Hi, next project: a pair of muscle-controlled powered arms for people who have lost the whole right arm at the shoulder and the left one below the elbow. Orthopaedic clinics buy them. Each pair is fitted to one wearer, from a body scan, and we expect about 20 pairs a year. For the first man the shoulder joint sits 280 mm above the elbow and the right wrist 225 mm beyond it. His left elbow is 74 mm across the bones and 60 mm just above them. The clinics use muscle sensors of 27 x 18 x 10 mm, two a side, and stock silicone gloves in size 8, so keep each hand under 210 mm long and 95 mm across the palm.

He wants to lift 1 kg with the right elbow, bend it at least 120 degrees, and do the full bend in 1.5 s. The arm should carry 22 kg hanging from the fingers. Standing still, the shoulder must hold 68 N m fore and aft and the elbow 65 N m. A hand should close in 1.5 s and pinch with 30 N. Keep the pair under 4.5 kg, because he wears it all day, in sweat and rain. He has no spare hand to work the shoulder with. If a battery dies he must not drop what he holds, and a helper must still be able to open the hand. Charging is from ordinary 12 to 22 V adapters with a 5.5 x 2.1 mm plug.

Aim for 14,000 euros a pair in parts and labour. We have the usual fitting rooms, plaster, lamination, thermoforming, sewing and foam benches, plus a machine shop. Outside suppliers do castings, mouldings, printing, sheet metal, gears, heat treatment, coatings and electronics.

**Design reasoning**

**1. What the arm has to hold**

- Elbow, lifting: 1 kg in the palm, 0.335 m out, asks 3.3 N m. I allow 2.7 N m for forearm and hand, so 6 N m in all.
- Elbow, locked: 65 N m is 22 kg (216 N) at 0.30 m.
- Shoulder, arm held out sideways: about 8 N m of its own weight, plus 1 kg in the fingers at 0.67 m, gives 14.6 N m.
- Fingers: 216 N on a handle 25 mm from the knuckle axis asks 5.4 N m.

**2. Hanging one arm on a chest and the other on an elbow**

The right arm hangs on a frame over the shoulder. A carbon laminate would be stiffer, but each wearer would need a plaster form, hand lay-up, and seats cut afterwards. With 20 different bodies a year, the cost aim favours PA12 sintered straight from the scan, with seats, windows and strap bosses built in. The wall is 3.5 mm. At the shoulder a 5 mm pad is clamped between the metal joint and a 64 mm aluminium disc by six M4 screws, so the joint's moment spreads over the pad. Webbing of 25 mm runs to a counter pad under the other arm. Both chest straps button on studs, with five holes 15 mm apart.

The left arm needs no harness. Its socket is 74 mm wide inside across the elbow bones and 60 mm above them, and that neck carries it. The brim rolls over the outer shell onto a soft gasket against sweat.

**3. A shoulder that works without a hand**

A powered shoulder loses: the elbow's whole drive gives 7 N m rated, and the raised arm asks twice that. So the shoulder is passive.

- Flexion turns in two sealed 6804 bearings and locks every 10 degrees. A hardened plunger enters a ring of 36 holes at 26 mm radius. 68 N m puts 2.6 kN on its 3.45 mm nose, or 280 MPa in shear.
- A chin lever draws it through a Bowden cable. A swing of 25 degrees at an 8 mm arm gives the 3.5 mm stroke. The pad lies 45 mm from the pivot, and I estimate 15 N on it under a raised arm.
- Abduction is held by friction, so the arm can be pushed to any angle up to 90 degrees. Disc springs, three nested, press two bronze cones of 15 degrees with 3 kN: 2 x 0.17 x 3,000 N x 6.3 mm / sin 15° = 24.8 N m, against the raised arm's 14.6. Two nested would give 2 kN and 16.5 N m, which falls short once wet cones bring the friction below 0.15.
- Below the upper arm, the elbow turns 80 degrees each way on acetal rings under a 900 N disc spring.

**4. An elbow that lifts 1 kg but holds 22**

The hand's small worm drive would give only 1.6 N m rated here. A frameless 38 mm motor and a flat strain wave gear fit inside a barrel 48 mm wide: 0.1 N m x 100 x 0.7 = 7 N m.

A brake on the motor would send 65 N m through a size 14 gear, which is too much for it. Instead a sprung bolt enters a hardened sector of 34 mm radius every 10 degrees, outside the gear. It takes 1.9 kN, about 160 MPa in shear. A solenoid draws it, so without current the elbow locks. Two dowels end the travel at 0 and 135 degrees.

**5. Wrists that turn without end**

A cable would limit the turn, so a slip ring feeds each hand. A 16 mm gear motor drives a 17 to 43 spur pair: 0.65 N m x 43/17 x 0.92 = 1.5 N m at stall. The wheel grips its shaft through a tolerance ring that slips at 1.6 N m, so a wrench from outside spares the gearhead.

**6. Five fingers, two motors**

One 16 mm motor per digit, side by side, would fill 80 of the palm's 84 mm. Two motors do: one for the four fingers, one for the thumb. The thumb is swung across the palm by a push from outside, against friction.

- Each motor turns a hardened worm and a bronze wheel, 25 to 1: 0.43 N m x 25 x 0.38 = 4 N m at stall. The worm holds the grip without current.
- A tolerance ring between wheel and axle slips at 6 N m. About 50 N on the fingertips then opens a dead hand, and 5.4 N m still holds.
- Crank, link and rocker carry the drive to the knuckles. At slip, with the hand closed, the link bears 6 N m / (10 mm x sin 42.7°) = 885 N. That is why the knuckle carrier is milled 7075, screwed straight to the drive's nose, and the PA12 palm is spared that force.
- A crossed link bends each middle joint by 74 degrees as the knuckle goes through 90.

**7. Current and cables**

Each side has its own 7.4 V, 2.6 Ah pack on a keyed plug. One joint is commanded at a time, so the most is 5.4 A for the elbow plus 2 A for its lock, of the 10 A that the pack gives. A changeover switch joins the pack either to the arm or to the charge board. The right arm's sensor leads run through the shoulder's 15 mm bore, the turntable's 12 mm bore and the elbow's inner hub, close to the axes, so they mostly twist. A fold in the upper arm gives slack for raising it.

**8. Making 20 pairs a year**

No piece gets its own mould.

- Sintered PA12: frame, shells, socket, palms and fingers. Holes that grip pins are reamed.
- Turned or milled 7075 and 6061: joint bodies, hubs, carriers and gear cases.
- Hardened 420 steel, mostly ground where it runs: locks, worms, axles and links.
- Bronze: worm wheels, wrist wheels, cones and bushes.
- Laser-cut: elbow side plates, backing disc, lock ring, links.
- Bought: motors, strain wave gear, bearings, slip rings, tolerance rings, disc springs, packs, sensors and gloves.

Both wrists are alike, and so are the four worm drives and eight finger bases. This serves the cost aim.

**9. Order of assembly and service**

1. Build the shoulder joint. Press in one bearing, then the spindle with that inner ring backed, then the second bearing by both rings at once, so no press force crosses the balls. The elbow rotor and wrists go the same way.
2. Clamp the joint to the frame; fit the Bowden cable, chin lever and sensors.
3. Hang the upper arm in its cones and thread the leads.
4. Build the elbow, and slide the forearm shell over its side plates.
5. Fit boards, wrist and hand, draw the glove on, then plug in the battery and close its hatch.
6. Plug in the leads below the upper arm, then push in the elbow's ring and screw it.
7. Rivet the straps, build the left arm on its shell and socket, and set the frictions on the wearer.

For service, the pack comes out with its cover on two screws, and the wrist drive comes out whole.

**10. Check against the brief**

- Lift 1 kg: met, 7 N m rated and 13 N m at peak against 6, or 6.3 with the load out in the fingers.
- Elbow bend: 135 degrees bare; whether the sleeve, bunched in the crook, leaves the 120 is to be tested. Time: to be tested. 112 degrees/s gives 1.2 s, but that is the motor's speed under light load, and with 1 kg the bend may take longer than 1.5 s. It needs 135 / 1.5 = 90 degrees/s, and the loaded speed has to be worked out from the winding's resistance.
- Elbow lock 65 N m, shoulder lock 68 N m: to be tested. At the knuckles, 0.32 m out, 22 kg would ask 69 N m of the elbow, so with the forearm level such a load belongs nearer the wrist.
- 22 kg from the fingers, with the arm hanging straight: missed. The clutch has only a tenth in hand. A slip drops the load, so its ring must slip later, at a torque to be worked out from the rings' scatter, but below the 830 N x 10 mm = 8.3 N m that the worm's thrust bearing bears, and with the bronze teeth checked there, as 6 N m already puts 520 MPa on them and they bear 425 for good; the helper then needs more than 50 N.
- Hand closes in 1.5 s: to be tested in the glove; 90 degrees at 73 degrees/s is 1.2 s.
- Pinch 30 N: to be tested. I expect 34 N, less what stretches the glove.
- Hand size: met, 188 x 87 mm gloved, within 210 x 95.
- Arm and socket sizes: met, 300 - 20 = 280 mm from shoulder to elbow, 225 mm on to the wrist, and 74 and 60 mm inside the left socket. How that socket goes on and holds: to be tested on the wearer.
- A day on one charge: to be worked out from the boards' standing current and his count of moves.
- Mass under 4.5 kg: to be tested. The estimate is 3.9 kg; the metal-geared hands could bring it to 4.3, which leaves 0.2 kg for the palm plates and elbow sleeve.
- Shoulder freed and locked without a hand: to be tested on the wearer. The chin must turn to reach the pad.
- Dead battery: grip held, to be tested; hand opened by force, missed. If all 50 N fall on one bent finger, its link pin presses the PA12 with 50 MPa, above the 48 that it bears. A pin of 3 mm instead of 2 would bring that to 50 x 2/3 = 33 MPa, but leave only 1.4 mm of wall where the link pushes it outward: 540 N / (2 x 1.4 mm x 5.4 mm) = 36 MPa in shear, where I allow 48 / √3 = 28. Pin, fingertip wall and link's eye have to be worked out together, for the force at the clutch's later slip. The elbow may sink up to 10 degrees before its bolt finds a hole.
- Sweat and rain: missed. The joints' ball bearings are sealed and the boards are to be varnished, but the right elbow is open round its joint. A coated stretch sleeve must close it, and will brake the motor a little. Its cut has to be worked out, and how its ends hold on both shells while the elbow bends and turns. Rain also gets in at the power switches, charging sockets and battery covers, which need sealed types and gaskets, and past the shoulder hinge to the connector block, which must be a sealed one.
- Sensors and charging plug: met, with two seats a side for 27 x 18 x 10 mm, and 5.5 x 2.1 mm sockets wired to charge boards for 12 to 22 V. Fit of the stock gloves: to be tested.
- 14,000 euros: not costed. Parts and labour have to be priced before release.

Weak spots: the abduction cones hold 24.8 N m against 14.6, at an assumed friction of 0.17. That holds down to a friction of 0.10, to be tested wet, as cones that slip let the arm fall. Raising the arm takes up to (24.8 + 8) N m / 0.3 m = 109 N at the elbow, to be tried on the wearer; if he can't push that, abduction needs a lock that the chin frees, too. With 22 kg across the hand, the PA12 palm reaches an estimated 45 MPa of the 48 it bears, and the front wrist bearing about 2.2 kN, close to its static rating. A cracked palm drops the load: an aluminium plate, still to be sized, must carry it from knuckle carrier to wrist shaft, at some weight.

Not yet in the model that follows:

- clutch rings, palm plates and fingertip pins, which hold up its release;
- the elbow sleeve, which holds it up too, as its ends may change both shells, and which must be on when the bend is measured and timed, and for the rain test;
- the other seals against rain, which also hold up its release, as they may change the shells, and the boards' varnish; that test needs both.

design.py (build123d, millimetres) builds the pieces and their assembly, and ends with product, the parts list, where each made piece names the folder of its shop programs. Part 1 of 4:

FILE: design.py
"""Bilateral myoelectric prostheses: a whole right arm on a chest frame, and a left forearm on a self-suspending socket.

Every link has its own axes: X toward the fingertips, Z outward from the body, Y forward on the right and backward on the left.
"""

import math
from bisect import bisect
from collections import defaultdict
from functools import cache
from itertools import accumulate
from typing import NamedTuple

from build123d import *


class Turned(NamedTuple):
    """A round piece along Z. Each step and groove is (diameter, from, to), a cone has two diameters; edge is the chamfer on all its corners."""
    outside: tuple
    inside: tuple = ()
    grooves: tuple = ()
    edge: float = 0.4


class Holes(NamedTuple):
    """Like holes that go down the Z of each place. thread: tapped so deep; sink: countersunk so wide."""
    places: list
    d: float
    depth: float
    thread: float = 0
    sink: float = 0
    reamed: bool = False
    through: bool = True


class Strap(NamedTuple):
    """Webbing from its start: each run is a straight length and the bend that follows it.

    fixings: how far from each end it is fastened. opens: its start is buttoned on a stud, where the others have a rivet.
    """
    start: Location
    radius: float
    runs: tuple
    fixings: tuple
    opens: bool = False


class Socket(NamedTuple):
    """Where a socket stands on its board, and which way its mouth faces. under: on the board's underside."""
    x: float
    y: float
    facing: float
    under: bool = False


def circle(count, d, z=0, start=0, under=False):
    """Places on a bolt circle; under: they are entered from below."""
    return [Rot(0, 0, start + 360 * k / count) * Pos(d / 2, 0, z) * Rot(180 * under, 0, 0) for k in range(count)]


def radial(angles, r, z=0):
    """Places on a cylinder about Z, each with its own Z pointing outward."""
    return [Rot(0, 0, a) * Pos(r, 0, z) * Rot(0, 90, 0) for a in angles]


def pair(x, y, z):
    return [Pos(x, s * y, z) for s in (1, -1)]


def facing(x, y, z):
    """Two places whose Z point out along +Y and -Y."""
    return [Pos(x, s * y, z) * Rot(-90 * s, 0, 0) for s in (1, -1)]


def polar(r, angle):
    return r * math.cos(math.radians(angle)), r * math.sin(math.radians(angle))


RIGHT, LEFT = 1, -1
OVER, ALONG_X, ALONG_Y, UPRIGHT = Rot(180, 0, 0), Rot(0, 90, 0), Rot(-90, 0, 0), Rot(90, 0, 0)
PITCH = {2: 0.4, 2.5: 0.45, 3: 0.5, 4: 0.7, 8: 1.25}
CLEAR = {2: 2.4, 2.5: 2.9, 3: 3.4, 4: 4.5}
SINK = {2: 4.48, 3: 6.72, 4: 8.96}  # heads of ISO 10642
PILOT = {2.2: 1.7}  # for thread-forming screws in PA12
BEARINGS = {"6805": (25, 37, 7), "6804": (20, 32, 7), "6903": (17, 30, 7), "688": (8, 16, 5)}
WALL, SEAM = 2.5, 0.3

CHEST = Pos(0, 0, 728.3)
SHOULDER_AT, LEFT_ELBOW_AT = (-203, 0, 0), (237, 10, -335)
HINGE_UP, HINGE_OUT = 20, 31  # the abduction hinge, from the flexion axis and from the frame
UPPER_ARM, HUMERAL_OFFSET, FOREARM, LEFT_FOREARM = 300, 10, 225, 245
ABDUCTION, HUMERAL_TURN, ELBOW_BEND, LEFT_OUT, LEFT_BEND = 6, 11, 70, 9, 18
FINGER_BEND, THUMB_OPEN = {RIGHT: 10, LEFT: 30}, {RIGHT: 35, LEFT: 0}
WRIST_TURN = {RIGHT: 3, LEFT: 15}

# Chest frame and counter pad. Rows of the torso: height, x from and to, y from and to, fullness
TORSO = [(-277, -162, 158, -112, 105, 2.6), (-217, -167, 165, -116, 110, 2.6), (-137, -170, 175, -120, 115, 2.6), (-77, -170, 178, -113, 118, 2.6),
         (-17, -170, 178, -94, 116, 2.6), (28, -163, 166, -70, 106, 2.5), (61, -144, 146, -50, 94, 2.3), (85, -112, 112, -38, 84, 2.1),
         (101, -78, 78, -30, 76, 2), (112, -64, 64, -27, 72, 2)]
CAP = [(-203, -33, 33, -33, 37, 2.1), (-198, -40, 41, -38, 50, 2.2), (-187, -48, 50, -42, 63, 2.2), (-170, -55, 61, -44, 73, 2.3), (-145, -61, 73, -45, 82, 2.3),
       (-120, -57, 74, -39, 82, 2.3), (-92, -40, 62, -25, 69, 2.3)]
FRAME_WALL, FRAME_PAD = 3.5, 5
FRAME_OUTLINE = [(-48, 115), (-54, 86), (-41, 71), (-35, 49), (-22, 30), (-16, 7), (-20, -21), (-19, -87), (-17, -167), (-16, -225),
                 (-24, -254), (-48, -265), (-94, -261), (-132, -254), (-175, -257), (-225, -187), (-235, -17), (-205, 103), (-110, 143)]
CHEST_OPENING = [(-30, -36), (-62, -42), (-92, -44), (-115, -58), (-129, -84), (-133, -135), (-126, -161), (-107, -172), (-66, -176), (-33, -179),
                 (-18, -195), (0, -227), (30, -127), (0, 3), (-17, -17)]
BACK_OPENING = [(-5, -92), (-70, -99), (-105, -117), (-108, -155), (-72, -174), (-5, -181), (20, -137)]
COLLAR_WINDOW = [(-110, 29), (-93, 35), (-76, 26), (-71, 11), (-81, -1), (-109, -3), (-112, 13)]
PAD_OUTLINE = [(128, -39), (147, -29), (170, -37), (205, -87), (205, -217), (160, -234), (107, -230), (76, -229), (68, -221), (68, -197), (77, -188),
               (115, -184), (150, -179), (160, -151), (149, -112), (128, -91), (125, -67)]
PAD_FACES, ARMPIT = (6, 3), (5, -32, 100, 150)  # outer and inner face off the torso; the armpit's middle, depth and height
WASHER = (7, 3.2, 0.5)
INSERTS = {3: (4, 6), 4: (5, 6)}  # by thread: outside and length. They are knurled, and melted in
CUSHION, CUSHION_AT = (100, 44, 6), {RIGHT: -155, LEFT: -172}
STRAP_W, STRAP_T, RIVET_D, RIVET_SEAT = 25, 2, 4, 4
STRAP_POCKET, POCKET_WALL = (-40, 11.5, STRAP_W + 1), 2  # for each strap's end in the counter pad: from and to along it, and its width
STUD, BUTTONHOLE = Turned(((9, -2, 0), (4.4, 0, 2.4), (6, 2.4, 5)), edge=0.8), (4.5, 8, 1)  # the hole, and its slit's length and width
TAKE_UP = (-30, -15, 0, 15, 30)  # each chest strap has a row of buttonholes, and the back straps are elastic for breathing
STUD_THREAD = Holes([Pos(0, 0, STUD.outside[0][1]) * OVER], 3, 4, thread=4)
STRAPS = {
    "Upper chest strap": Strap(Pos(-129, -76, -11) * Rot(59, -11, -13), 150, ((58, 12), (71, 8), (29, 22), (26, 0)), (49, 11), opens=True),
    "Lower chest strap": Strap(Pos(-134, -95, -239) * Rot(90, -16, 8), 260, ((52, 13), (28, 14), (31, 0)), (44, 11), opens=True),
    "Shoulder strap": Strap(Pos(147, -74, -57) * Rot(0, -15, 0) * Rot(78, 0, 90), 60, ((70, 40), (20, 80), (12, 44), (63, 0)), (11, 11)),
    "Upper back strap": Strap(Pos(-62, 118, -75) * Rot(-96, -3, 2), 220, ((75, 12), (8, 15), (26, 0)), (11, 11)),
    "Lower back strap": Strap(Pos(-62, 109, -207) * Rot(-93, -5, 1), 300, ((43, 17), (26, 0)), (11, 11)),
}
ELECTRODE, ELECTRODE_PAD, LEAD_SLIT = (27, 18, 10), (44, 34, 6), 3
ELECTRODE_SITES = ((-46, 11, -1), (-72, -12, 1))  # x, height, front or back
MODE_SWITCH_SITE, BOWDEN_SITE, BOWDEN_COWL = (-52, 1), (-138, 10), 6
# The chin lever points forward: its pad lies over the collar bone, 25 before the throat, and faces up to a chin that is turned by 45 degrees
LEVER_AT, LEVER_PLINTH = Pos(-96, -15, 89) * Rot(0, 0, -64) * Rot(0, 6, 0), (38, 18, 6)
LEAD_PORTS = ((-65, 37, (-1, 0, 0.9)), (-113, 54, (1, 0, 0)))  # where the front sensor's lead comes out and goes in again, and which way the hole leans
MODE_SWITCH = Turned(((6, -3, 0), (9, 0, 1.2), (6, 1.2, 2.6)), edge=0.3)
LEVER_PIVOT, LEVER_HUB, LEVER_W, LEVER_ARM, LEVER_SWING = 6, 4.5, 8, 8, 25
LEVER_TOE, LEVER_PAD, LEVER_PAD_AT = (20, 2.7), (22, 3.5), Pos(40, 21) * Rot(0, 0, 18)  # the pad lies 45 from the pivot: 15 N on it free the raised arm
LEVER_OUTLINE = [(-4, 2), (-4, 12), (3, 12), (8, 8.5), (18, 10), (31, 19), (43, 22.5), LEVER_TOE, (2, -2)]
# Bowden cable: its sheath stands in the adjuster and in the sheath stop; its wire has a swaged stud in the plunger and a barrel nipple in the lever
WIRE_D, SHEATH_D, LEVER_POST, POST_W = 0.8, 2.4, -12, 10
ADJUSTER, NIPPLE = Turned(((4, -7, 3), (6.5, 3, 9)), ((1.4, -7, 4), (2.6, 4, 9)), edge=0.2), Turned(((4, -4, 4),), edge=0.2)

# Shoulder joint: 60 mm
STATOR = Turned(((38, -14, 0), (60, 0, 11)), ((31.98, -14, -7), (29, -7, 4), (31.98, 4, 11)))
STATOR_BOLTS, LOCK_RADIUS, LOCK_STEPS, LOCK_TRAVEL = dict(count=6, d=48, start=30), 26, 36, 3.5
STATOR_HOLES = [Holes(circle(**STATOR_BOLTS, z=11), 4, 11, thread=11), Holes([Pos(-LOCK_RADIUS, 0, 11)], 5, 11, reamed=True)]
BACKING_D, BACKING_T = 64, 3
BACKING_HOLES = [Holes(circle(**STATOR_BOLTS, z=BACKING_T), CLEAR[4], BACKING_T), Holes([Pos(-LOCK_RADIUS, 0, BACKING_T)], 7, BACKING_T, reamed=True)]
SPRING_SEAT = -11
SHEATH_STOP = Turned(((8.5, -20, -8), (7.03, -8, -5)), ((2.6, -20, -14), (1.2, -14, SPRING_SEAT), (5, SPRING_SEAT, -5)), edge=0.2)
SPINDLE = Turned(((20, -21.5, 11), (23, 11, 11.5), (28, 11.5, 14.5), (60, 14.5, 17.5), (18.95, 17.5, 19.5)), ((15, -21.5, 19.5),), ((18.4, -15.5, -13),))
YOKE_BOLTS, LOCK_RING_Z, LOCK_RING_T, YOKE_Z = dict(count=6, d=39), 11.5, 3, 17.5
FLEXION_RANGE, FLEXION_PIN, FLEXION_PIN_D, FLEXION_GROOVE = (-60, 180), (19, 30), 3, 2.5  # the stop pin's radius and angle; its groove's depth
DOWEL_GRIP, STOP_PLAY = 0.02, 0.2
SPINDLE_HOLES = [Holes(circle(**YOKE_BOLTS, z=YOKE_Z), CLEAR[3], 3), Holes([Pos(*polar(*FLEXION_PIN), YOKE_Z)], FLEXION_PIN_D - DOWEL_GRIP, 3, reamed=True)]
LOCK_RING = (59, 28.2)
LOCK_RING_HOLES = [Holes(circle(LOCK_STEPS, 2 * LOCK_RADIUS, LOCK_RING_T), 3.5, LOCK_RING_T, reamed=True),
                   Holes(circle(**YOKE_BOLTS, z=LOCK_RING_T), CLEAR[3], LOCK_RING_T, sink=SINK[3]),
                   Holes([OVER * Pos(*polar(*FLEXION_PIN), -LOCK_RING_T) * OVER], FLEXION_PIN_D + 0.1, LOCK_RING_T)]
# The plunger is guided over the stator's whole flange. Its nose tapers 6 degrees a side: it holds, and comes out under the raised arm's 230 N with 55 N
PLUNGER = Turned(((4.96, 0, LOCK_RING_Z), ((3.45, 2.95), LOCK_RING_Z, 13.9)), edge=0.2)
PLUNGER_THREAD = Holes([OVER], 3, 6, thread=4.5, through=False)
WIRE_STUD = Turned(((3, SPRING_SEAT + LOCK_TRAVEL, 3.5),), edge=0.2)
LOCK_SPRING = dict(wire=0.5, outer=4.6, active_coils=8, free_length=14.5, fitted_length=-SPRING_SEAT, ends="closed")
NUT_THREAD, NUT_PITCH = 20, 1
RING_NUT = Turned(((23.5, 0, 0.6), (30, 0.6, 7)), ((NUT_THREAD, 0, 7),))
RING_NUT_HOLES = [Holes(circle(2, 25, 7, 90), 2.5, 3.5, through=False), Holes(radial([0], 15, 3.5), 3, 6, thread=6)]
EYE_R, EYE_W, YOKE_D, YOKE_T, CHEEK, CHEEK_R = 9, 15, 48, 4, (7.6, 12.6), 10
YOKE_BORE = 19
YOKE_HOLES = [Holes(circle(**YOKE_BOLTS, z=YOKE_Z + YOKE_T), 3, YOKE_T, thread=YOKE_T)]
# Abduction: disc springs press two bronze cones of 15 degrees into the plate's eye; two flats key each cone to its cheek
EYE_CONE, CHEEK_BORE, BUSH_FLAT = (10.45, 14.45), (14.5, 6.2), 6.17
FRICTION_BUSH = Turned((((10.85, EYE_CONE[1]), 0.75, EYE_W / 2), (EYE_CONE[1], EYE_W / 2, 13)), ((8.1, 0.75, 13),), edge=0.2)
# Disc springs as fitted: outside, bore, thickness of a layer, the rise that is left of each layer's cone, layers
DISC_SPRINGS = {"Axle springs": (16, 8.2, 2.7, 0.09, 2), "Turntable spring": (40, 20.4, 1, 0.4, 1), "Clamp springs": (6, 3.2, 0.6, 0.05, 5)}
STACK = {name: layers * (thickness + rise) for name, (_, _, thickness, rise, layers) in DISC_SPRINGS.items()}
# The plate is thickest at its knee and first screw, where the 24.8 N m of the slipping hinge give 62 MPa, and 124 at the hole
HUMERAL_KNEE, HUMERAL_END, HUMERAL_SEAT, HUMERAL_T, HUMERAL_SCREWS = 44, 110, 23, (14, 6), (58, 80, 102)
HUMERAL_STOPS = ((-8.5, 5, 1), (5, -8.5, 1))  # two corners on its eye meet the yoke
HUMERAL_HOLES = [Holes([Pos(x, HUMERAL_SEAT, 0) * ALONG_Y], 4, deep, thread=8, through=deep == 8) for x, deep in zip(HUMERAL_SCREWS, (HUMERAL_T[0] + 1, 12, 8))]

# Upper arm. Rows: along it, back and front, inner and outer side, fullness
UPPER_ROWS = [(-16, -27, 27, -11, 16, 3.2), (4, -28, 28, -11, 17, 3.2), (34, -33, 33, -11, 26, 2.8), (60, -35, 35, -14, 30, 2.6), (90, -37, 37, -23, 32, 2.4),
              (142, -39, 39, -37, 35, 2.1), (190, -38, 38, -35, 39, 2), (227, -36, 36, -28, 43, 2), (259, -35, 35, -25, 45, 2)]
HOOD, HOOD_CUT = (16, "y"), [(-30, 22), (-7, 6), (-7, -30), (-30, -30)]
HUMERAL_HEADS, LEAD_HOLE = 29, Pos(66, 14, -12) * Rot(200, 25, 0)
LEAD_SLEEVE = Turned(((4.9, -5, 3),), ((2.7, -5, 3),))  # slit along one side
VENT_PLUG, VENT_SITE = Turned(((4.4, -3, 0), (7, 0, 1)), edge=0.3), (197, 17.5)  # on the front of the upper arm

# Turntable
RING_Z, NECK_Z, NECK_W = 41, 31, 36
RING_TOP, STUD_TOP, STUD_FLAT = 67, 55, (9, 43.5)
ARM_RING = Turned(((70, 38.5, RING_Z), (62, RING_Z, RING_TOP)), ((20.1, 38.5, 43), (56, 43, RING_TOP)))
RING_ANGLES, RING_ROWS, RING_HEADS = (45, 135, 225, 315), (50.9, 62), 34
ARM_RING_HOLES = [Holes([at for z in RING_ROWS for at in radial(RING_ANGLES, 31, z)], 4, 3.5, thread=3.5)]
STOP_RADIUS, HUMERAL_PIN_D, HUMERAL_RANGE = 22.5, 4, 80
TURNTABLE = Turned(((68, NECK_Z, 37.5), (54, 37.5, 38.2), (NUT_THREAD, 38.2, STUD_TOP)), ((12, NECK_Z, STUD_TOP),), ((18.4, 46, 48),))
NECK_SCREWS = [(y, z) for y in (-13, 13) for z in (-12, 12)]
TURNTABLE_HOLES = [Holes([Pos(z, y, 38.2) for y, z in NECK_SCREWS], CLEAR[4], 7.2, sink=SINK[4]),
                   Holes([Pos(STOP_RADIUS, 0, 38.2)], HUMERAL_PIN_D - DOWEL_GRIP, 7.2, reamed=True)]
JUNCTION, JUNCTION_AT = (6, 16, 8), Pos(-23.7, 0, 43)
FRICTION_RING, THRUST_WASHER, KEYED_WASHER = (67, 54.4, 1), (40, 20.4, 1), (40.6, 20.15, 2)

# Elbow
BARREL_R, BARREL_W, NECK_FILLET = 30, 48, 5.5
BARREL_BORES = ((50, -24, -13), (38, -13, -7), (36.6, -7, -4), (15.99, -4, 1), (13.5, 1, 3), (15.99, 3, 9), (50, 9, 24))
BARREL_WEBS = (36.6, 13.5)  # the bores that are no seats
CAP_BOLTS, SPLINE_BOLTS, HUB_BOLTS = dict(count=4, d=55, start=45), dict(count=6, d=44), dict(count=6, d=18, start=30)
LOCK_SKEW, SECTOR_STEP, SECTOR_SPAN, SECTOR_SCREWS, SECTOR_W, SECTOR_R = -15, 10, (-44, 134), (-37, -25, 126), 10, 34
# Two dowels in the barrel end the elbow's travel against the foot of the lock block
ELBOW_RANGE, BLOCK_T, BLOCK_FOOT, END_PIN, END_PIN_Z, END_PIN_DEPTH = 135, 12, (30.6, -7.5), (4, 12), -10, 7.5
END_PIN_LEAD = math.degrees(math.atan2(BLOCK_T / 2, BLOCK_FOOT[0]) + math.asin((END_PIN[0] + STOP_PLAY) / 2 / math.hypot(BLOCK_T / 2, BLOCK_FOOT[0])))
END_PIN_HOLES = Holes(radial((LOCK_SKEW - END_PIN_LEAD, LOCK_SKEW + ELBOW_RANGE + END_PIN_LEAD), BARREL_R, END_PIN_Z), END_PIN[0] - DOWEL_GRIP, END_PIN_DEPTH + 0.5, reamed=True, through=False)
CABLE_SLOT = (7, 7, 19)  # wide, deep, long
BARREL_HOLES = [Holes(circle(**CAP_BOLTS, z=24), 2.5, 8, thread=6.5, through=False), Holes(circle(**SPLINE_BOLTS, z=9), 3, 8, thread=6.5, through=False),
                Holes(circle(**CAP_BOLTS, z=-24, under=True), 2.5, 8, thread=6.5, through=False),
                Holes([Pos(-NECK_Z, y, z) * Rot(0, -90, 0) for y, z in NECK_SCREWS], 4, 7.2, thread=6, through=False),
                Holes(radial(SECTOR_SCREWS, BARREL_R), 3, 6, thread=5, through=False)]
SECTOR_HOLES = [Holes(radial([LOCK_SKEW + k * SECTOR_STEP for k in range(14)], SECTOR_R + 0.5), 4, 5), Holes(radial(SECTOR_SCREWS, SECTOR_R - 0.2), CLEAR[3], 4.5, sink=SINK[3])]
ELBOW_CAP = Turned(((49.96, 22, 24), (60, 24, 26.5), (42, 26.5, 30)), ((36.98, 22, 29), (34, 29, 30)))
ELBOW_CAP_HOLES = [Holes(circle(**CAP_BOLTS, z=26.5), CLEAR[2.5], 2.5)]
PLATE_Z, PLATE_T, PLATE_BORE = 31, 3, 12.6
OUTPUT_HUB = Turned(((10.99, 18, 20), (28, 20, 22), (25, 22, PLATE_Z), (12.5, PLATE_Z, 33)), edge=0.3)  # it centres the flexspline and shuts the reducer's grease in
OUTPUT_HUB_HOLES = [Holes(circle(**HUB_BOLTS, z=PLATE_Z), 3, 11, thread=11)]
IDLER_HUB = OUTPUT_HUB._replace(outside=((28, 19, 22), *OUTPUT_HUB.outside[2:]), inside=((11.5, 19, 22), (10, 22, 33)))
IDLER_HUB_HOLES = [Holes(circle(**HUB_BOLTS, z=PLATE_Z), 3, 8, thread=6.5, through=False)]
GROMMET = Turned(((11.45, 19, 22), (9.95, 22, 33)), ((10.2, 19, 21.2), (9, 21.2, 33)), edge=0.15)
ROTOR_SHAFT = Turned(((12, -14.5, -5), (10, -5, -4), (8, -4, 8), (6, 8, 13.7)), edge=0.3)
ROTOR_SHAFT_HOLES, ROTOR_FLAT = [Holes([Pos(0, 0, 13.7)], 3, 8, thread=6.5, through=False)], 2.5
MOTOR_STATOR = Turned(((36, -15.5, -13), (38, -13, -7), (36, -7, -4.5)), ((22.6, -15.5, -4.5),))
MOTOR_ROTOR = Turned(((22, -14, -6),), ((12.04, -14, -6),))
CIRCULAR_SPLINE = Turned(((50, 9, 13.5),), ((36, 9, 13.5),), edge=0.3)  # flat strain wave gear, size 14
FLEXSPLINE = Turned(((35.6, 9.3, 18), (24, 18, 20)), ((34.8, 9.3, 17.6), (11, 17.6, 20)), edge=0.1)
WAVE_GENERATOR = Turned(((10.4, 8, 9.5), (34.6, 9.5, 14)), edge=0.3)
ANGLE_MAGNET, ANGLE_SENSOR = Turned(((34, 19, 21.4),), ((28.06, 19, 21.4),), edge=0.2), (4, 8, 2)
ANGLE_SENSOR_AT = Rot(0, 0, -70) * Pos(21, 0, BARREL_BORES[0][2])
BLOCK_SCREWS, SHELL_SCREWS = (39, 49), ((20, -10), (65, -6), (77, -6))
PLATE_OUTLINE = [(0, 0, 14), (46, -12, 8.5), (*SHELL_SCREWS[-1], 6)]  # the circles that its edge runs round
PLATE_HOLES = [Holes(circle(**HUB_BOLTS, z=PLATE_T), CLEAR[3], PLATE_T),
               Holes([Pos(*polar(r, LOCK_SKEW), PLATE_T) for r in BLOCK_SCREWS], CLEAR[4], PLATE_T, sink=SINK[4]),
               Holes([Pos(x, y, PLATE_T) for x, y in SHELL_SCREWS], 3, PLATE_T, thread=PLATE_T)]
BLOCK_ARMS, BLOCK_BOSS, BOLT_PIN_R, BOLT_TRAVEL, BOLT_SLOT = 53, (35, 59, 16), 44.5, 4, 2.1
BLOCK_HOLES = [Holes([Pos(BLOCK_BOSS[0], 0, 0) * Rot(0, -90, 0)], 8, 17.5, reamed=True, through=False),
               Holes([Pos(BLOCK_BOSS[1], 0, 0) * ALONG_X], 8, 8, thread=6.5),
               Holes([Pos(r, s * PLATE_Z, 0) * Rot(-90 * s, 0, 0) for r in BLOCK_SCREWS for s in (1, -1)], 4, 10, thread=8.5, through=False)]
LOCK_BOLT = Turned((((3.3, 3.95), 31, 34.4), (7.95, 34.4, 48)), edge=0.3)  # its nose tapers, so that it comes out under the forearm's weight
LOCK_BOLT_HOLES = [Holes([Pos(0, 0, 48)], 4.05, 7, through=False), Holes(radial([90], 4, BOLT_PIN_R), 2.1, 8)]
SOLENOID, SOLENOID_PLUNGER = Turned(((8, 53, 59), (16, 59, 85)), ((4.2, 53, 78),)), Turned(((4, 41.5, 72),))

# Forearms. Rows: along it, across, inner and outer side, fullness
FOREARM_ROWS = [(-26, -38, 34, -41, 41, 3.4), (10, -38, 34, -41, 41, 3.4), (58, -38, 38, -41, 41, 2.9), (110, -35, 36, -38, 38, 2.4), (168, -31, 31, -31, 31, 2.1),
                (206, -28, 28, -28, 28, 2), (FOREARM, -28, 28, -28, 28, 2)]
EAR_OUTLINE = [(70, 48), (50, 27), (34, 17), (12, 16), (-8, 17), (-21, 5), (-21, -14), (-10, -31), (0, -48)]
NOTCH_R, NOTCH_PAST, SHELL_HEADS = 40, 2.5, 39  # the notch leans past full flexion to clear the upper arm at any humeral rotation
HATCH, HATCH_SCREWS, HATCH_SEAT = (88, 176, 21), (92.5, 171.5), (28, 23)
PACK, PACK_AT, TAPE_L = (69, 37, 19), Pos(132, 0, -14), 16  # two 18650 cells on two pads of tape
LEFT_ROWS = [(-40, -41, 43, -44, 44, 2.2), (20, -41, 43, -49, 49, 2.2), (70, -41, 42, -49, 49, 2.2), (115, -38, 38, -43, 43, 2.1), (165, -32, 32, -34, 34, 2),
             (210, -29, 29, -29, 29, 2), (LEFT_FOREARM, -28, 28, -28, 28, 2)]
# The socket hangs on the elbow's bones: its wings close from 74 across the epicondyles to 60 above them, and its back turns in 8 over the olecranon
SOCKET_ROWS = [(-42, -38, 37, -37, 37, 2.2), (-30, -38, 34, -34, 34, 2.2), (-19, -38, 32, -32, 32, 2.2), (2, -38, 40, -39, 39, 2.2), (20, -38, 40, -39, 39, 2.2),
               (55, -35, 36, -34, 34, 2.1), (88, -28, 28, -27, 27, 2), (120, -24, 24, -23, 23, 2)]
BRIM = [(24, -50), (20, -39), (8, -30), (-15, -19), (-27, -2), (-28, 20), (-26, 38), (-25, 52)]
BRIM_LIP, BRIM_SEAL = Pos(2.5, 1.8, 0), Pos(3.5, 2.5, 0)  # the socket's brim rolls out over the shell's rim, and lies on a soft gasket there
SOCKET_SCREWS, SOCKET_SEAT, SOCKET_HEADS = [Pos(86, 0, 0) * Rot(a, 0, 0) for a in (50, 230)], 34, 40.5
LEFT_ELECTRODES = [Pos(64, 0, 0) * Rot(a, 0, 0) * Pos(0, 0, 39) * Rot(0, 12, 0) for a in (0, 180)]  # they lean with the wall and stand 1 proud of it
HUMP_ROWS = [(60, -15, 15, 10, 43, (3, 2), 28), (76, -21, 21, 10, 52, (3.5, 2), 28), (94, -23, 23, 10, 54, (4.5, 2), 28), (160, -23, 23, 6, 46, (5.5, 2), 20),
             (173, -21, 21, 6, 42, (4.5, 2), 19), (185, -16, 16, 6, 27, (3, 2), 16)]
HUMP_AT, HUMP_OPENING, HUMP_SCREWS, HUMP_SEATS = Rot(150, 0, 0), (88, 166, 19.5), (83, 171), (48, 37)
LEFT_PACK_AT = Pos(126, 0, 36.5) * Rot(0, 6.5, 0)
SWITCH_FROM_WRIST, JACK_FROM_WRIST, PANEL_R = 63, 41, {RIGHT: (29, 28), LEFT: (29, 28)}
SWITCH_BODY, SWITCH_PANEL, TAB, TAB_PITCH = (19, 12.7, 11), 2.5, (0.6, 3, 6), (7, 5.6)  # its six tabs stand in three throws and two poles
# The pack's keyed, latched plug and its socket, Micro-Fit 3.0 of 2 x 2 ways; the socket snaps into a bracket beside the opening
PACK_SOCKET, PACK_PLUG, PLUG_NOSE, BRACKET_T, BARB = (7, 7, 17), (7, 8.3, 7.8), (5.6, 6.2), 2, 0.5
LATCH_W, LATCH_Z = 3.4, 4.3
PACK_SOCKET_AT = {RIGHT: Pos(126, -26, 0) * Rot(0, -90, 0), LEFT: HUMP_AT * Pos(142, -25.5, 4) * Rot(0, -90, 0)}

# Boards: length, width, screw holes, and where their sockets stand and face
BOARD_T, BOARD_CORNER = 1.2, 2
MOTOR_BOARD, MOTOR_BOARD_HOLES = (40, 28), ((-16.5, 0), (16.5, 0))
MOTOR_SOCKETS = {"bus in": Socket(-12, 9.4, 90, under=True), "signals": Socket(-2.9, 10.5, 90), "motor 1": Socket(10.6, 10.1, 90),
                 "bus out": Socket(-12, -9.4, 270, under=True), "motor 2": Socket(10.6, -10.1, 270)}
ELBOW_BOARD, ELBOW_BOARD_HOLES = (38, 38), ((0, -15.5), (0, 15.5))
ELBOW_SOCKETS = {"motor": Socket(-14.4, 5.5, 180), "sensors": Socket(-14.6, 7, 180, under=True), "bus 1": Socket(-14.4, -11, 180),
                 "supply": Socket(14.4, 11, 0), "bus 2": Socket(14.4, -11, 0, under=True)}
CHARGE_BOARD, CHARGE_BOARD_HOLES, CHARGE_SOCKETS = (26, 24), ((-9.5, -8.5), (-9.5, 8.5)), {"adapter": Socket(9.1, -6.2, 0), "pack": Socket(9.1, 4.6, 0)}
BOARD_HOLES = {"Motor board": MOTOR_BOARD_HOLES, "Elbow board": ELBOW_BOARD_HOLES, "Charge board": CHARGE_BOARD_HOLES}
BOARDS_AT = {RIGHT: {"Charge board": Pos(135, 0, 25.5) * OVER, "Motor board": Pos(100.5, 0, 22) * OVER * Rot(0, 0, 90), "Elbow board": Pos(138.5, 0, 14) * OVER},
             LEFT: {"Charge board": HUMP_AT * Pos(145, -2, -22) * Rot(0, 0, -90), "Motor board": HUMP_AT * Pos(145, 0, -10)}}

# Wrist rotator, Z from the wrist face toward the hand
COLLAR_D, COLLAR_END, WRIST_ROWS, WRIST_HEADS = 50, -29, (((0, 120, 240), -11), ((60, 180, 300), -15)), 27.6
GEAR_ROOM = (-27.5, -17.5)
WRIST_HOUSING = Turned(((COLLAR_D, COLLAR_END, -7), (36, -7, 0)), ((41, COLLAR_END, GEAR_ROOM[1]), (29.99, GEAR_ROOM[1], -10.5), (27, -10.5, -7), (29.99, -7, 0)))
MOTOR_PLATE_BOLTS, MOTOR_PLATE_T, MOTOR_PLATE_Z = dict(count=4, d=45.5, start=45), 2, -31
# The plate's spigot and its reamed seat for the motor set the gears' centres
MOTOR_PLATE = Turned(((COLLAR_D, MOTOR_PLATE_Z, COLLAR_END), (40.98, COLLAR_END, GEAR_ROOM[0])), ((10.05, MOTOR_PLATE_Z, COLLAR_END), (13.5, COLLAR_END, GEAR_ROOM[0])), edge=0.2)
WRIST_HOUSING_HOLES = [Holes(circle(**MOTOR_PLATE_BOLTS, z=COLLAR_END, under=True), 2, 6, thread=5, through=False),
                       Holes([at for angles, z in WRIST_ROWS for at in radial(angles, COLLAR_D / 2, z)], 3, 8, thread=6.5, through=False)]
WRIST_SHAFT = Turned(((12, -28.5, GEAR_ROOM[1]), (17, GEAR_ROOM[1], 0), (19.5, 0, 0.6), (36, 0.6, 8.6)), ((6.5, -28.5, -16), (10, -16, 3), (24, 3, 8.6)), ((9, -27.15, -26),), 0.3)
HAND_SCREWS, HAND_HEADS = dict(angles=(0, 120, 240), z=5), 26
WRIST_SHAFT_HOLES = [Holes(radial(**HAND_SCREWS, r=18), 3, 6.5, thread=6.5)]
SPUR_MODULE, WHEEL_TEETH, PINION_TEETH, SPUR_Z = 0.5, 43, 17, (-26, -21)
SPUR_CENTRES = SPUR_MODULE * (WHEEL_TEETH + PINION_TEETH) / 2
WRIST_WHEEL = Turned(((SPUR_MODULE * (WHEEL_TEETH + 2), *SPUR_Z), (19.5, SPUR_Z[1], GEAR_ROOM[1])), ((13, SPUR_Z[0], -20.5), (12.05, -20.5, GEAR_ROOM[1])), edge=0.2)
# The wheel drives the shaft through a tolerance ring that slips at 1.6 N m: no twist from outside gives the gearhead more than its 0.65 N m, or the teeth more than 155 MPa
WRIST_CLUTCH = Turned(((13.04, -25.5, -20.5),), ((11.96, -25.5, -20.5),), edge=0.15)
# The pinion runs in a bush in the motor plate and in the bronze bridge, with 6 MPa at stall; the motor's shaft only turns it
PINION = Turned(((4.97, -28.8, SPUR_Z[0]), (SPUR_MODULE * (PINION_TEETH + 2), *SPUR_Z), (4.97, SPUR_Z[1], -17.8)), edge=0.2)
BRIDGE_Z, BRIDGE_R, BRIDGE_CHORD, BRIDGE_RELIEF, BRIDGE_SPAN, PINION_BUSH_Z = (-20.8, -17.8), 20.2, -10.2, 11.5, 10.4, -29.2
BRIDGE_SCREW, BRIDGE_DOWEL, BRIDGE_PIN = (-13.5, 10.5), (-12, 14), (1.5, 6)
BRIDGE_H, PLATE_MIDDLE_T = BRIDGE_Z[1] - GEAR_ROOM[0], GEAR_ROOM[0] - MOTOR_PLATE_Z
BRIDGE_HOLES = [Holes([Pos(-SPUR_CENTRES, 0, BRIDGE_Z[1])], 5, BRIDGE_Z[1] - BRIDGE_Z[0], reamed=True), Holes(pair(*BRIDGE_DOWEL, BRIDGE_Z[1]), BRIDGE_PIN[0], BRIDGE_H),
                Holes(pair(*BRIDGE_SCREW, BRIDGE_Z[1]), CLEAR[2], BRIDGE_H, sink=SINK[2])]
MOTOR_D, MOTOR_L, MOTOR_SHAFT, MOTOR_FLAT, MOTOR_BOSS, MOTOR_BOLTS, HAND_MOTOR_BOLTS = 16, 36, 3, 1, 7, 13, 12
PINION_BORE = (MOTOR_SHAFT + 0.05, MOTOR_FLAT + 0.03)
RING_FLANGE, RING_BOLTS = (23.5, 12.4, 1.5), dict(count=2, d=18, start=90)
MOTOR_PLATE_HOLES = [Holes(circle(**MOTOR_PLATE_BOLTS, z=COLLAR_END), CLEAR[2], MOTOR_PLATE_T),
                     Holes(pair(-SPUR_CENTRES, MOTOR_BOLTS / 2, GEAR_ROOM[0] - 0.2), CLEAR[2], PLATE_MIDDLE_T, sink=SINK[2]),
                     Holes([Pos(-SPUR_CENTRES, 0, GEAR_ROOM[0])], MOTOR_BOSS, PLATE_MIDDLE_T, reamed=True), Holes(pair(*BRIDGE_DOWEL, GEAR_ROOM[0]), BRIDGE_PIN[0], PLATE_MIDDLE_T),
                     Holes(circle(**RING_BOLTS, z=GEAR_ROOM[0]) + pair(*BRIDGE_SCREW, GEAR_ROOM[0]), 2, PLATE_MIDDLE_T, thread=PLATE_MIDDLE_T)]
SLIP_RING = Turned(((12.4, -49, MOTOR_PLATE_Z), (10, MOTOR_PLATE_Z, COLLAR_END)), ((5.1, -49, COLLAR_END),))
SLIP_RING_ROTOR, DRIVE_RING, DRIVE_RING_Z = Turned(((4.95, -47, -23),), ((2.8, -47, -23),)), (4.8, 1), -25  # an O-ring turns the rotor, and lets it float and pull out

# Worm drive, twice in each hand: X along the worm, the wheel above it
# At stall the teeth and the thrust bearing carry 400 N, and 600 N when the clutch slips; 830 N is the bearing's static rating.
# The bronze wheel is throated, so the worm bears along lines: by DIN 3996, 270 MPa rated, 420 at stall and 520 at slip, where tin bronze bears 425 for good
WORM_MODULE, WORM_TEETH, WORM_CENTRES, WORM_HELIX, WORM_WHEEL_W, BACKLASH = 0.8, 25, 14.65, 5, 8, 0.06
WORM_LEAD = round(math.pi * WORM_MODULE / math.cos(math.radians(WORM_HELIX)), 2)
WORM_WHEEL_PITCH_D = WORM_MODULE * WORM_TEETH / math.cos(math.radians(WORM_HELIX))
WORM = Turned(((4.97, -13.3, -10.4), (7, -10.4, -6.5), (10.8, -6.5, 6), (4.97, 6, 13)), edge=0.2)
WORM_ROOT, WORM_GAP = 7.2, 0.57
WORM_HOLES = [Holes([Pos(0, 0, WORM.outside[0][1]) * OVER], MOTOR_SHAFT, 6.8, reamed=True, through=False), Holes(radial([90], 3.5, -8.5), 2.5, 2.7, thread=2.7)]
WORM_WHEEL = Turned(((22.2, -WORM_WHEEL_W / 2, WORM_WHEEL_W / 2),), ((13, -WORM_WHEEL_W / 2, WORM_WHEEL_W / 2),), edge=0)
THROAT_R, GAP_FLOOR_R = (WORM_CENTRES - WORM_WHEEL_PITCH_D / 2 + depth * WORM_MODULE for depth in (-1, 1.25))  # from the worm's axis to the wheel's tips and roots
# The wheel drives its axle through a tolerance ring, which slips at 6 N m: 50 N on the fingertips open a hand without current. Its waves are left off
CLUTCH_RING = Turned(((13.04, -3.8, 3.8),), ((11.93, -3.8, 3.8),), edge=0.15)
SLEEVE, CASE_END, CASE_HALF, CASE_TOP, EAR_TOP, MOTOR_FACE = (21, -35, -9), 17, 7.5, 7, 23.2, -15
WHEEL_SLOT, WHEEL_SLOTS = (8.4, 2.6), ((24.6, CASE_TOP), (20, 3.2))  # width and corner; the length and floor of each step
CASE_BORES = ((18, SLEEVE[1], -10.5), (11.2, -10.5, 6), (10.05, 6, 10), (7, 10, 13), (6.5, 13, 13.5))
LUG, LUG_R = (-31, -25), 14.5
LUG_PLAY, LUG_ROOM = 0.15, 0.4  # at each end of a lug: its slot places the thumb drive, but the carrier places the finger drive
MOTOR_FLANGE = Turned(((17.98, MOTOR_FACE, -10.5),), ((MOTOR_BOSS, MOTOR_FACE, -13.45), (5, -13.45, -10.5)), edge=0.2)  # it is the worm's rear bearing too
FLANGE_SCREWS, FLANGE_HEADS, FLANGE_IN_CASE = dict(angles=(0, 180), z=-12.75), 10.3, ALONG_X * Rot(0, 0, 90)
MOTOR_FLANGE_HOLES = [Holes(circle(2, HAND_MOTOR_BOLTS, -10.5, 90), CLEAR[2], 4.5, sink=SINK[2]), Holes(radial(**FLANGE_SCREWS, r=9), 2, 5, thread=4.3, through=False)]
THRUST_BEARING = (5, 10, 4)
WORM_BUSH, AXLE_BUSH = Turned(((7.03, 0, 3),), ((5, 0, 3),), edge=0.2), Turned(((14.03, WHEEL_SLOT[0] / 2, CASE_HALF),), ((12, WHEEL_SLOT[0] / 2, CASE_HALF),), edge=0.2)
CASE_HOLES = [Holes([Pos(0, -CASE_HALF, WORM_CENTRES) * UPRIGHT], 14, 2 * CASE_HALF, reamed=True), Holes([Pos(CASE_END, 0, 0) * ALONG_X], 3, 3.5, thread=3.5),
              Holes([FLANGE_IN_CASE * at for at in radial(**FLANGE_SCREWS, r=FLANGE_HEADS)], CLEAR[2], 1.6, sink=SINK[2]),
              Holes(facing(14.7, CASE_HALF, -4.5), 2, 6, thread=4.8, through=False)]  # for a right or a left thenar
SHAFT_D, AXLE_D, CRANK_Y, CRANK_W = 6, 12, 12.5, 5.4
AXLE = Turned(((AXLE_D - 0.03, -CASE_HALF, CRANK_Y - CRANK_W / 2), (SHAFT_D - 0.02, CRANK_Y - CRANK_W / 2, CRANK_Y + CRANK_W / 2)))
THUMB_AXLE, KNUCKLE_SHAFT = Turned(((AXLE_D - 0.03, -13, 13),), ((8, -13, 13),)), Turned(((SHAFT_D - 0.05, -39, 39),))
# Each end of a crank's pin lies 3 deep in the hub, 2.3 of it at full diameter: 175 MPa when the clutch slips
CRANK_R, CRANK_ANGLE, CRANK_T, LINK_T, CRANK_HUB, CRANK_EYE, CRANK_PIN = 10, 45, 2.5, 2, 6, 3.2, (2.5, 12)
LINK_HOLLOW, LINK_BELLY = (7.1, 6.9, -6.4), (7, 4, 8)  # the drive link bows round the hubs
CRANK_HOLES = [Holes([Pos(0, 0, CRANK_W / 2)], SHAFT_D, CRANK_W, reamed=True), Holes([Pos(CRANK_R, 0, CRANK_T - CRANK_W / 2)], 3, CRANK_T, reamed=True),
               Holes(radial([90], CRANK_HUB), CRANK_PIN[0], 2 * CRANK_HUB)]
AXLE_HOLES = [Holes([Pos(0, 0, -CASE_HALF) * OVER], 8, 12, through=False), Holes(radial([90], SHAFT_D / 2, CRANK_Y), CRANK_PIN[0], SHAFT_D)]
LINK_PIN = Turned(((3.02, -CRANK_T, 2.1), (4.6, 2.1, 2.8)), edge=0.2)

# Hand, Y toward the right thumb
HAND_ROWS = [(0.6, -28, 28, -28, 28, 2), (12, -30, 30, -28, 28, 2.2), (30, -36, 36, -31, 27, 2.4), (50, -41, 41, -27, 27, 2.7), (70, -42, 42, -18, 27, 3.2),
             (84, -42, 42, -10, 27, 4), (97, -41, 41, -3, 26, 5)]
HAND_WALL, PALM_END, LID_FROM, LID_Z, WRIST_WALL = 2, 83.5, 10.5, 12, 9.8
KNUCKLE, FINGER_Y = (95, 14), {"Middle": 12, "Ring": -12, "Index": 31, "Little": -31}
FINGER_DRIVE, THUMB_DRIVE, THENAR_R, THENAR_HEAD, OPPOSITION = (62, -CRANK_Y, -2), (61.7, 14, -11), 27, 11.7, 90
THENAR_MOUTH = 40  # it blunts the palm's edge round the thenar
# The clamp is screwed down solid beside the finger drive. Beside the thumb drive, 200 N of disc springs put 270 N on that sleeve, and the thumb lifts it with 100 N at most
SADDLE, CLAMP_SCREWS, CLAMP_HEADS, CLAMP_END, CLAMP_GAP, LID_SCREWS = (27, 40), ((-27, -2), (28.3, -11)), 6, 4, 0.6, (31, 18.2)
HAND_BOARD_AT = Pos(30.7, 0, 14.5)
BASE_L, TONGUE_R, TONGUE_W, FORK_W, LINK_SLOT = 44, 9.3, 9, 9.6, 2.6
# The knuckle carrier closes the palm. It is screwed to the finger drive's nose, so that the drive link's 885 N stay in metal (110 MPa), and it bears the thumb drive's nose
CARRIER_X, CARRIER_HALF, CARRIER_EAR, CARRIER_SCREW, CARRIER_HEADS, CARRIER_PLAY = FINGER_DRIVE[0] + CASE_END, 38.5, (74, 34), (77, 7.3), 41.6, 0.15
CARRIER_OUTLINE = [(8 - CARRIER_HALF, -1, 8), (1, -14.5, -5.5), (*THUMB_DRIVE[1:], 7.5), (26, -0.7, -4.2), (CARRIER_HALF - 1, 4.5, 1), (CARRIER_HALF - 4, 17.2, 4), (0, 12.5, 12),
                   (4 - CARRIER_HALF, 17.2, 4)]
PALM_SIDE = [(WRIST_WALL, 23), (30, 33), (50, 33), (70, CARRIER_HALF - 2), (PALM_END, CARRIER_HALF - 2)]  # the inner face of the palm's thick sides
POST_HALF, POST_CORNER, POST_SLIT, LINK_WINDOW = 7, 6, (3, -7.8, -0.5), (6.4, -1.5, 20.7)  # the slit's width, floor and top; the window's width, sill and top
THUMB_PIVOT_BORE = 9
THUMB_PIVOT = Turned(((THUMB_PIVOT_BORE - 0.06, 0, 4.5),), edge=0.3)
THUMB_PIVOT_HOLE = Holes([Pos(0, 0, THUMB_PIVOT.outside[0][2])], CLEAR[3], THUMB_PIVOT.outside[0][2], sink=SINK[3])
PIN_GRIP = 0.05  # printed holes are reamed so much smaller than their pins
BASE_ROWS = [(-11, -9, 9, -11, 11, 4.5), (5, -9, 9, -11, 11, 4), (16, -8.5, 8.5, -10, 10, 3), (40, -8.5, 8.5, -9.6, 9.6, 3.4), (53.3, -8.5, 8.5, -9.3, 9.3, 3.4)]
BASE_END, TIP_LENGTH, TIP_DROP = (TONGUE_R, "y"), {"Long": 48, "Medium": 44, "Short": 35}, 7
FINGER_TIP = {"Middle": "Long", "Ring": "Medium", "Index": "Medium", "Little": "Short"}
ANCHOR, HORN = (5.8, 225), (6.8, 127)
LINK_ANCHOR, LINK_HORN, LINK_KNEE, LINK_EYE, LINK_HALF = polar(*ANCHOR), polar(*HORN), (2, -5.8), 2.3, 1.8
DRIVE_LINK_L = round(math.hypot(KNUCKLE[0] - FINGER_DRIVE[0], KNUCKLE[1] - FINGER_DRIVE[2] - WORM_CENTRES), 2)
DRIVE_LINK_HOLES = [Holes([Pos(x, 0, LINK_T / 2) for x in (0, DRIVE_LINK_L)], 3.05, LINK_T, reamed=True)]
LINK_ENDS = (LINK_ANCHOR, (BASE_L + LINK_HORN[0], LINK_HORN[1]))
FINGER_LINK_HOLES = [Holes([Pos(x, y, LINK_T / 2) for x, y in LINK_ENDS], 2.05, LINK_T, reamed=True)]
THUMB_ROWS = [(-11.5, -13, 13, -11.5, 11.5, 4), (4, -13, 13, -11.5, 14, 3.6), (22, -12, 12, -8, 21, 2.6), (48, -11, 11, -4, 19, 2.3), (70, -9.5, 9.5, -5, 12, 2.2), (92, -8, 8, -6, 8, 2.1)]
THUMB_REST, THUMB_RANGE, THUMB_FORK, FORK_R, THUMB_LUG_R = 20, (-4, 56), 2 * THUMB_ROWS[0][2] + 1, 12.8, 11.4
# Two spring pins carry the torque from its shaft into each finger and thumb
CROSS_PIN, FINGER_PINS, FINGER_PIN_LEAN, THUMB_PIN, THUMB_PINS = (2, 16), (-6.7, 6.7), -45, (2.5, 20), (-10.4, 10.4)
HEEL = (-11.4, 2, 6)  # a heel on each finger meets the carrier just past straight
# Each glove is one silicone skin from its cuff to its fingertips. It stretches over the joints, and is drawn in the sections that move with each link
GLOVE_T, GLOVE_WEB = 0.8, 19
GLOVE_KNUCKLES = [(0, 42.5, 13.5, 7), (10, 41.5, 12, 7), (20, 40, 10.5, 8), (27, 40, 10.5, 8)]  # beyond the knuckles, half its width and height, fullness
GLOVE_BALLS, GLOVE_SLOPES = ((0, THENAR_R), (WORM_CENTRES, 15)), (28, 55)  # it spans the thenar and the thumb's root, and leaves them so steeply toward wrist and fingers

# ---------------------------------------------------------------- Lofted bodies


def slice_at(x, y0, y1, z0, z1, n, mid):
    """The outline across X at x: y0 to y1 wide at height mid, z0 to z1 high. n: 2 an ellipse, 3 full, 6 nearly square, above and below."""
    y, half, edges = (y0 + y1) / 2, (y1 - y0) / 2, []
    for high, power in zip((z1 - mid, z0 - mid), n):
        turns = [k * math.pi / 400 for k in range(401)]
        rise = [abs(math.sin(t)) ** (2 / power) if 0 < k < 400 else 0 for k, t in enumerate(turns)]
        fine = [Vector(x, y + half * math.copysign(abs(math.cos(t)) ** (2 / power), math.cos(t)), mid + high * r) for t, r in zip(turns, rise)]
        run = [0, *accumulate((b - a).length for a, b in zip(fine, fine[1:]))]
        spots = [(bisect(run, s := run[-1] * k / 12) - 1, s) for k in range(1, 12)]
        points = [fine[0], *(fine[i] + (fine[i + 1] - fine[i]) * ((s - run[i]) / (run[i + 1] - run[i])) for i, s in spots), fine[-1]]
        ways = [Vector(0, 0, way * high).normalized() * (run[-1] / 12) for way in (1, -1)]
        edges.append(Edge.make_spline(points, ways, parameters=list(range(13)), scale=False))
    return Wire(edges)


def rounded(s, depth, how):
    """Rows that close the end s over depth: a "dome", a barrel about "y" or "z" (which narrows at its tip, for draft), or "flat" with an edge of that radius."""
    x, y0, y1, z0, z1, n, mid = s
    y, out = (y0 + y1) / 2, []
    for f in (0.12, 0.2, 0.3, 0.4, 0.5, 0.6, 0.7, 0.8, 0.87, 0.93, 0.97, 0.99, 1):
        fy, fz = {"dome": (f, f), "y": (1, f), "z": (f, 1 - (1 - f) ** 4 * 1.3), "flat": (1, 1)}[how]
        edge = abs(depth) * (1 - f) * (how == "flat")
        out.append((x + depth * (1 - math.sqrt(1 - f * f)), y + (y0 - y) * fy + edge, y + (y1 - y) * fy - edge, mid + (z0 - mid) * fz + edge, mid + (z1 - mid) * fz - edge, n, mid))
    return out


def even(rows):
    """Rows at even steps, on curves that pass through the given ones and never overshoot them: a loft through uneven sections bulges."""
    flat = [(*r[:5], *(r[5] if isinstance(r[5], tuple) else (r[5], r[5])), r[6]) for r in rows]
    steps = [math.hypot(b[0] - a[0], max(abs(v - u) for u, v in zip(a[1:5], b[1:5]))) for a, b in zip(flat, flat[1:])]
    rates = [[(v - u) / h for u, v in zip(a, b)] for a, b, h in zip(flat, flat[1:], steps)]
    slopes = [rates[0], *([2 * p * q / (p + q) if p * q > 0 else 0 for p, q in zip(a, b)] for a, b in zip(rates, rates[1:])), rates[-1]]
    out, count = [], 26
    for i in range(count):
        s, k = i * sum(steps) / (count - 1), 0
        while k < len(steps) - 1 and s > steps[k]:
            s, k = s - steps[k], k + 1
        t, h = s / steps[k], steps[k]
        r = [(1 + 2 * t) * (1 - t) ** 2 * a + t * (1 - t) ** 2 * h * p + t * t * (3 - 2 * t) * b + t * t * (t - 1) * h * q for a, b, p, q in zip(flat[k], flat[k + 1], slopes[k], slopes[k + 1])]
        out.append((*r[:5], (r[5], r[6]), r[7]))
    return out


def laid(rows, wall, start, end, past):
    rows = [(*r[:5], r[5] if len(r) > 5 else 2.5, r[6] if len(r) > 6 else (r[3] + r[4]) / 2) for r in rows]
    if wall:
        slope = lambda k, i: (rows[min(k + 1, len(rows) - 1)][i] - rows[max(k - 1, 0)][i]) / (rows[min(k + 1, len(rows) - 1)][0] - rows[max(k - 1, 0)][0])
        rows = [(r[0], *(r[i] + wall * math.hypot(1, slope(k, i)) * (1 if i % 2 else -1) for i in range(1, 5)), *r[5:]) for k, r in enumerate(rows)]
    for way, how in ((1, start), (-1, end)):
        first, rest = (rows[0], rows[1:]) if way > 0 else (rows[-1], rows[-2::-1])
        first = (first[0] + way * (wall if how else -past * bool(wall)), *first[1:])
        rows = ((rounded(first, way * max(how[0] - wall, 1), how[1]) if how else [first]) + rest)[::way]
    return even(rows)


def body(rows, wall=0.0, start=None, end=None, past=1.0, at=Plane.XY):
    """A smooth solid along X through rows (x, y0, y1, z0, z1, n, mid). start, end: (depth, kind) closes that end. With wall: the room inside."""
    return Solid.make_loft([at * slice_at(*r) for r in laid(rows, wall, start, end, past)])


# ---------------------------------------------------------------- Sketches and features

CUT, KEEP = Mode.SUBTRACT, Mode.INTERSECT


def flat(points, plane=Plane.XY):
    return plane * Face(Wire.make_polygon(points))


def smooth(points, plane=Plane.XY, corners=()):
    """A face inside a spline; with corners, the spline is open and straight lines close it through them."""
    curve = Edge.make_spline([Vector(p) for p in points], periodic=not corners)
    rest = [points[-1], *corners, points[0]] if corners else []
    return plane * Face(Wire([curve, *(Edge.make_line(a, b) for a, b in zip(rest, rest[1:]))]))


def belt(circles, plane=Plane.XY):
    """The face inside a belt that runs anticlockwise round circles (x, y, r); a negative r lies outside the belt, and 0 is a corner."""
    spans = []
    for (x0, y0, r0), (x1, y1, r1) in zip(circles, [*circles[1:], circles[0]]):
        a = math.atan2(y1 - y0, x1 - x0) - math.acos((r0 - r1) / math.hypot(x1 - x0, y1 - y0))
        spans.append([Vector(x + r * math.cos(a), y + r * math.sin(a)) for x, y, r in ((x0, y0, r0), (x1, y1, r1))])
    edges = []
    for (a, b), (c, _) in zip(spans, [*spans[1:], spans[0]]):
        edges += [Edge.make_line(a, b)] + ([Edge.make_tangent_arc(b, b - a, c)] if (c - b).length > 1e-6 else [])
    return plane * Face(Wire(edges))


def d_shape(d, to):
    """A circle with a flat at y = to."""
    x = math.sqrt(d * d / 4 - to * to)
    return Face(Wire([Edge.make_three_point_arc((-x, to), (0, -d / 2), (x, to)), Edge.make_line((x, to), (-x, to))]))


def at_ends(d):
    """A step's diameter at each of its ends."""
    return d if isinstance(d, tuple) else (d, d)


def contour(steps, edge, way=1, plain=()):
    """(radius, z) along the steps of an outside (way 1) or a bore (-1), with a chamfer on each corner that stands out, but for the plain diameters."""
    points = []
    for k, (size, z0, z1) in enumerate(steps):
        taper = (at_ends(size)[1] - at_ends(size)[0]) / 2 / (z1 - z0)
        for d, z, near, sign in zip(at_ends(size), (z0, z1), (k - 1, k + 1), (1, -1)):
            rise = way * (d - at_ends(steps[near][0])[sign > 0]) / 2 if 0 <= near < len(steps) else 2 * edge
            c = min(edge, rise / 2, (z1 - z0) / 2.5)
            points += [(d / 2 - way * c, z), (d / 2 + sign * c * taper, z + sign * c)][::sign] if c > 0.05 and d not in plain else [(d / 2, z)]
    return list(dict.fromkeys(points))


def half_section(piece):
    outside = contour(piece.outside, piece.edge)
    inside = contour(piece.inside, piece.edge, -1) if piece.inside else [(0, outside[0][1]), (0, outside[-1][1])]
    face = flat(outside + inside[::-1], Plane.XZ)
    for d, z0, z1 in piece.grooves:
        face -= flat([(d / 2, z0), (d / 2 + 3, z0), (d / 2 + 3, z1), (d / 2, z1)], Plane.XZ)
    return face


def bore_section(steps, edge=0.3, plain=()):
    points = contour(steps, edge, -1, plain)
    return flat([(0, points[0][1]), *points, (0, points[-1][1])], Plane.XZ)


def gear_outline(module, teeth, helix=0):
    """Involute teeth of 20 degrees, the first on +X."""
    lean = math.cos(math.radians(helix))
    pitch, pressure = module * teeth / lean / 2, math.atan(math.tan(math.radians(20)) / lean)
    base, tip, root = pitch * math.cos(pressure), pitch + module, pitch - 1.25 * module
    involute = lambda a: math.tan(a) - a
    half = lambda r: math.degrees((math.pi * module / lean - BACKLASH) / (4 * pitch) + involute(pressure) - involute(math.acos(min(base / r, 1))))
    low, edges = max(base, root), []
    for k in range(teeth):
        a, b = 360 * k / teeth, 360 * (k + 1) / teeth
        for s in (-1, 1):
            edges.append(Edge.make_three_point_arc(*(polar(r, a + s * half(r)) for r in (low, (low + tip) / 2, tip))))
            if root < low:
                edges.append(Edge.make_line(polar(root, a + s * half(low)), polar(low, a + s * half(low))))
        edges.append(Edge.make_three_point_arc(*(polar(tip, a + s * half(tip)) for s in (-1, 0, 1))))
        edges.append(Edge.make_three_point_arc(polar(root, a + half(low)), polar(root, (a + b) / 2), polar(root, b - half(low))))
    return Face(Wire.combine(edges)[0])


def rod(d, z0, z1, mode=Mode.ADD):
    with Locations((0, 0, (z0 + z1) / 2)):
        Cylinder(d / 2, abs(z1 - z0), mode=mode)


def block(xs, ys, zs, mode=Mode.ADD):
    with Locations(tuple(sum(span) / 2 for span in (xs, ys, zs))):
        Box(*(abs(b - a) for a, b in (xs, ys, zs)), mode=mode)


def both(size):
    return -size / 2, size / 2


def countersink(d, sink, depth, above):
    """A hole with the seat of a countersunk head, and the head's way so far above it."""
    profile = flat([(0, -depth), (d / 2, -depth), (d / 2, (d - sink) / 2), (sink / 2, 0), (sink / 2, above), (0, above)], Plane.XZ)
    add(Solid.revolve(profile, 360, Axis.Z), mode=CUT)


def drill(*sets):
    for holes in sets:
        with Locations(*holes.places):
            if holes.thread and not holes.through:
                rod(holes.d - PITCH[holes.d], -holes.depth, 0, CUT)
            if holes.sink:
                countersink(holes.d, holes.sink, holes.depth, 0.5)
            else:
                rod(holes.d, -(holes.thread or holes.depth), 0, CUT)


def pin_holes(d, across, *middles):
    """In a printed piece: tight holes for pins that lie along the Y of each place."""
    return Holes([at * Pos(0, across / 2, 0) * ALONG_Y for at in middles], d - PIN_GRIP, across, reamed=True)


def sunk_seat(d, depth):
    """In a printed wall: the way of a countersunk screw whose head lies at the place."""
    countersink(CLEAR[d], SINK[d], depth, 6)


def pan_seat(d, depth, above=12):
    """In a printed wall: the way of a thread-forming screw whose head bears at the place."""
    rod(d + 0.4, -depth, 0, CUT)
    rod(2 * d + 0.4, 0, above, CUT)


def stop_slot(radius, pin, first, last):
    """The way of a stop pin that swings from one angle to the other."""
    short = math.degrees(STOP_PLAY / 2 / radius)
    return SlotArc(Edge.make_three_point_arc(*(polar(radius, a) for a in (first + short, (first + last) / 2, last - short))), pin + STOP_PLAY)


def turned(piece, holes=()):
    with BuildPart() as part:
        revolve(half_section(piece), Axis.Z)
        drill(*holes)
    return part.part


def washer(outer, inner, thickness, holes=()):
    with BuildPart() as part:
        with BuildSketch():
            Circle(outer / 2)
            if inner:
                Circle(inner / 2, mode=CUT)
        extrude(amount=thickness)
        drill(*holes)
    return part.part


def other_hand(piece):
    with BuildPart() as part:
        add(piece)
        mirror(about=Plane.XZ, mode=Mode.REPLACE)
    return part.part



SHOULDER_IN_CHEST = Plane(SHOULDER_AT, x_dir=(0, 0, -1), z_dir=(-1, 0, 0)).location
SHOULDER = CHEST * SHOULDER_IN_CHEST
UPPER = SHOULDER * Pos(-HINGE_UP, 0, HINGE_OUT) * Rot(0, -ABDUCTION, 0)
ELBOW_IN_UPPER, UP_THE_ARM = Pos(UPPER_ARM, 0, HUMERAL_OFFSET), Rot(0, -90, 0)
ELBOW = UPPER * ELBOW_IN_UPPER * Rot(-HUMERAL_TURN, 0, 0)
FORE = {RIGHT: ELBOW * Rot(0, 0, ELBOW_BEND),
        LEFT: CHEST * Plane(LEFT_ELBOW_AT, x_dir=(0, 0, -1), z_dir=(1, 0, 0)).location * Rot(0, -LEFT_OUT, 0) * Rot(0, 0, -LEFT_BEND)}
WRIST_IN_FORE = {RIGHT: Pos(FOREARM, 0, 0) * ALONG_X, LEFT: Pos(LEFT_FOREARM, 0, 0) * ALONG_X}
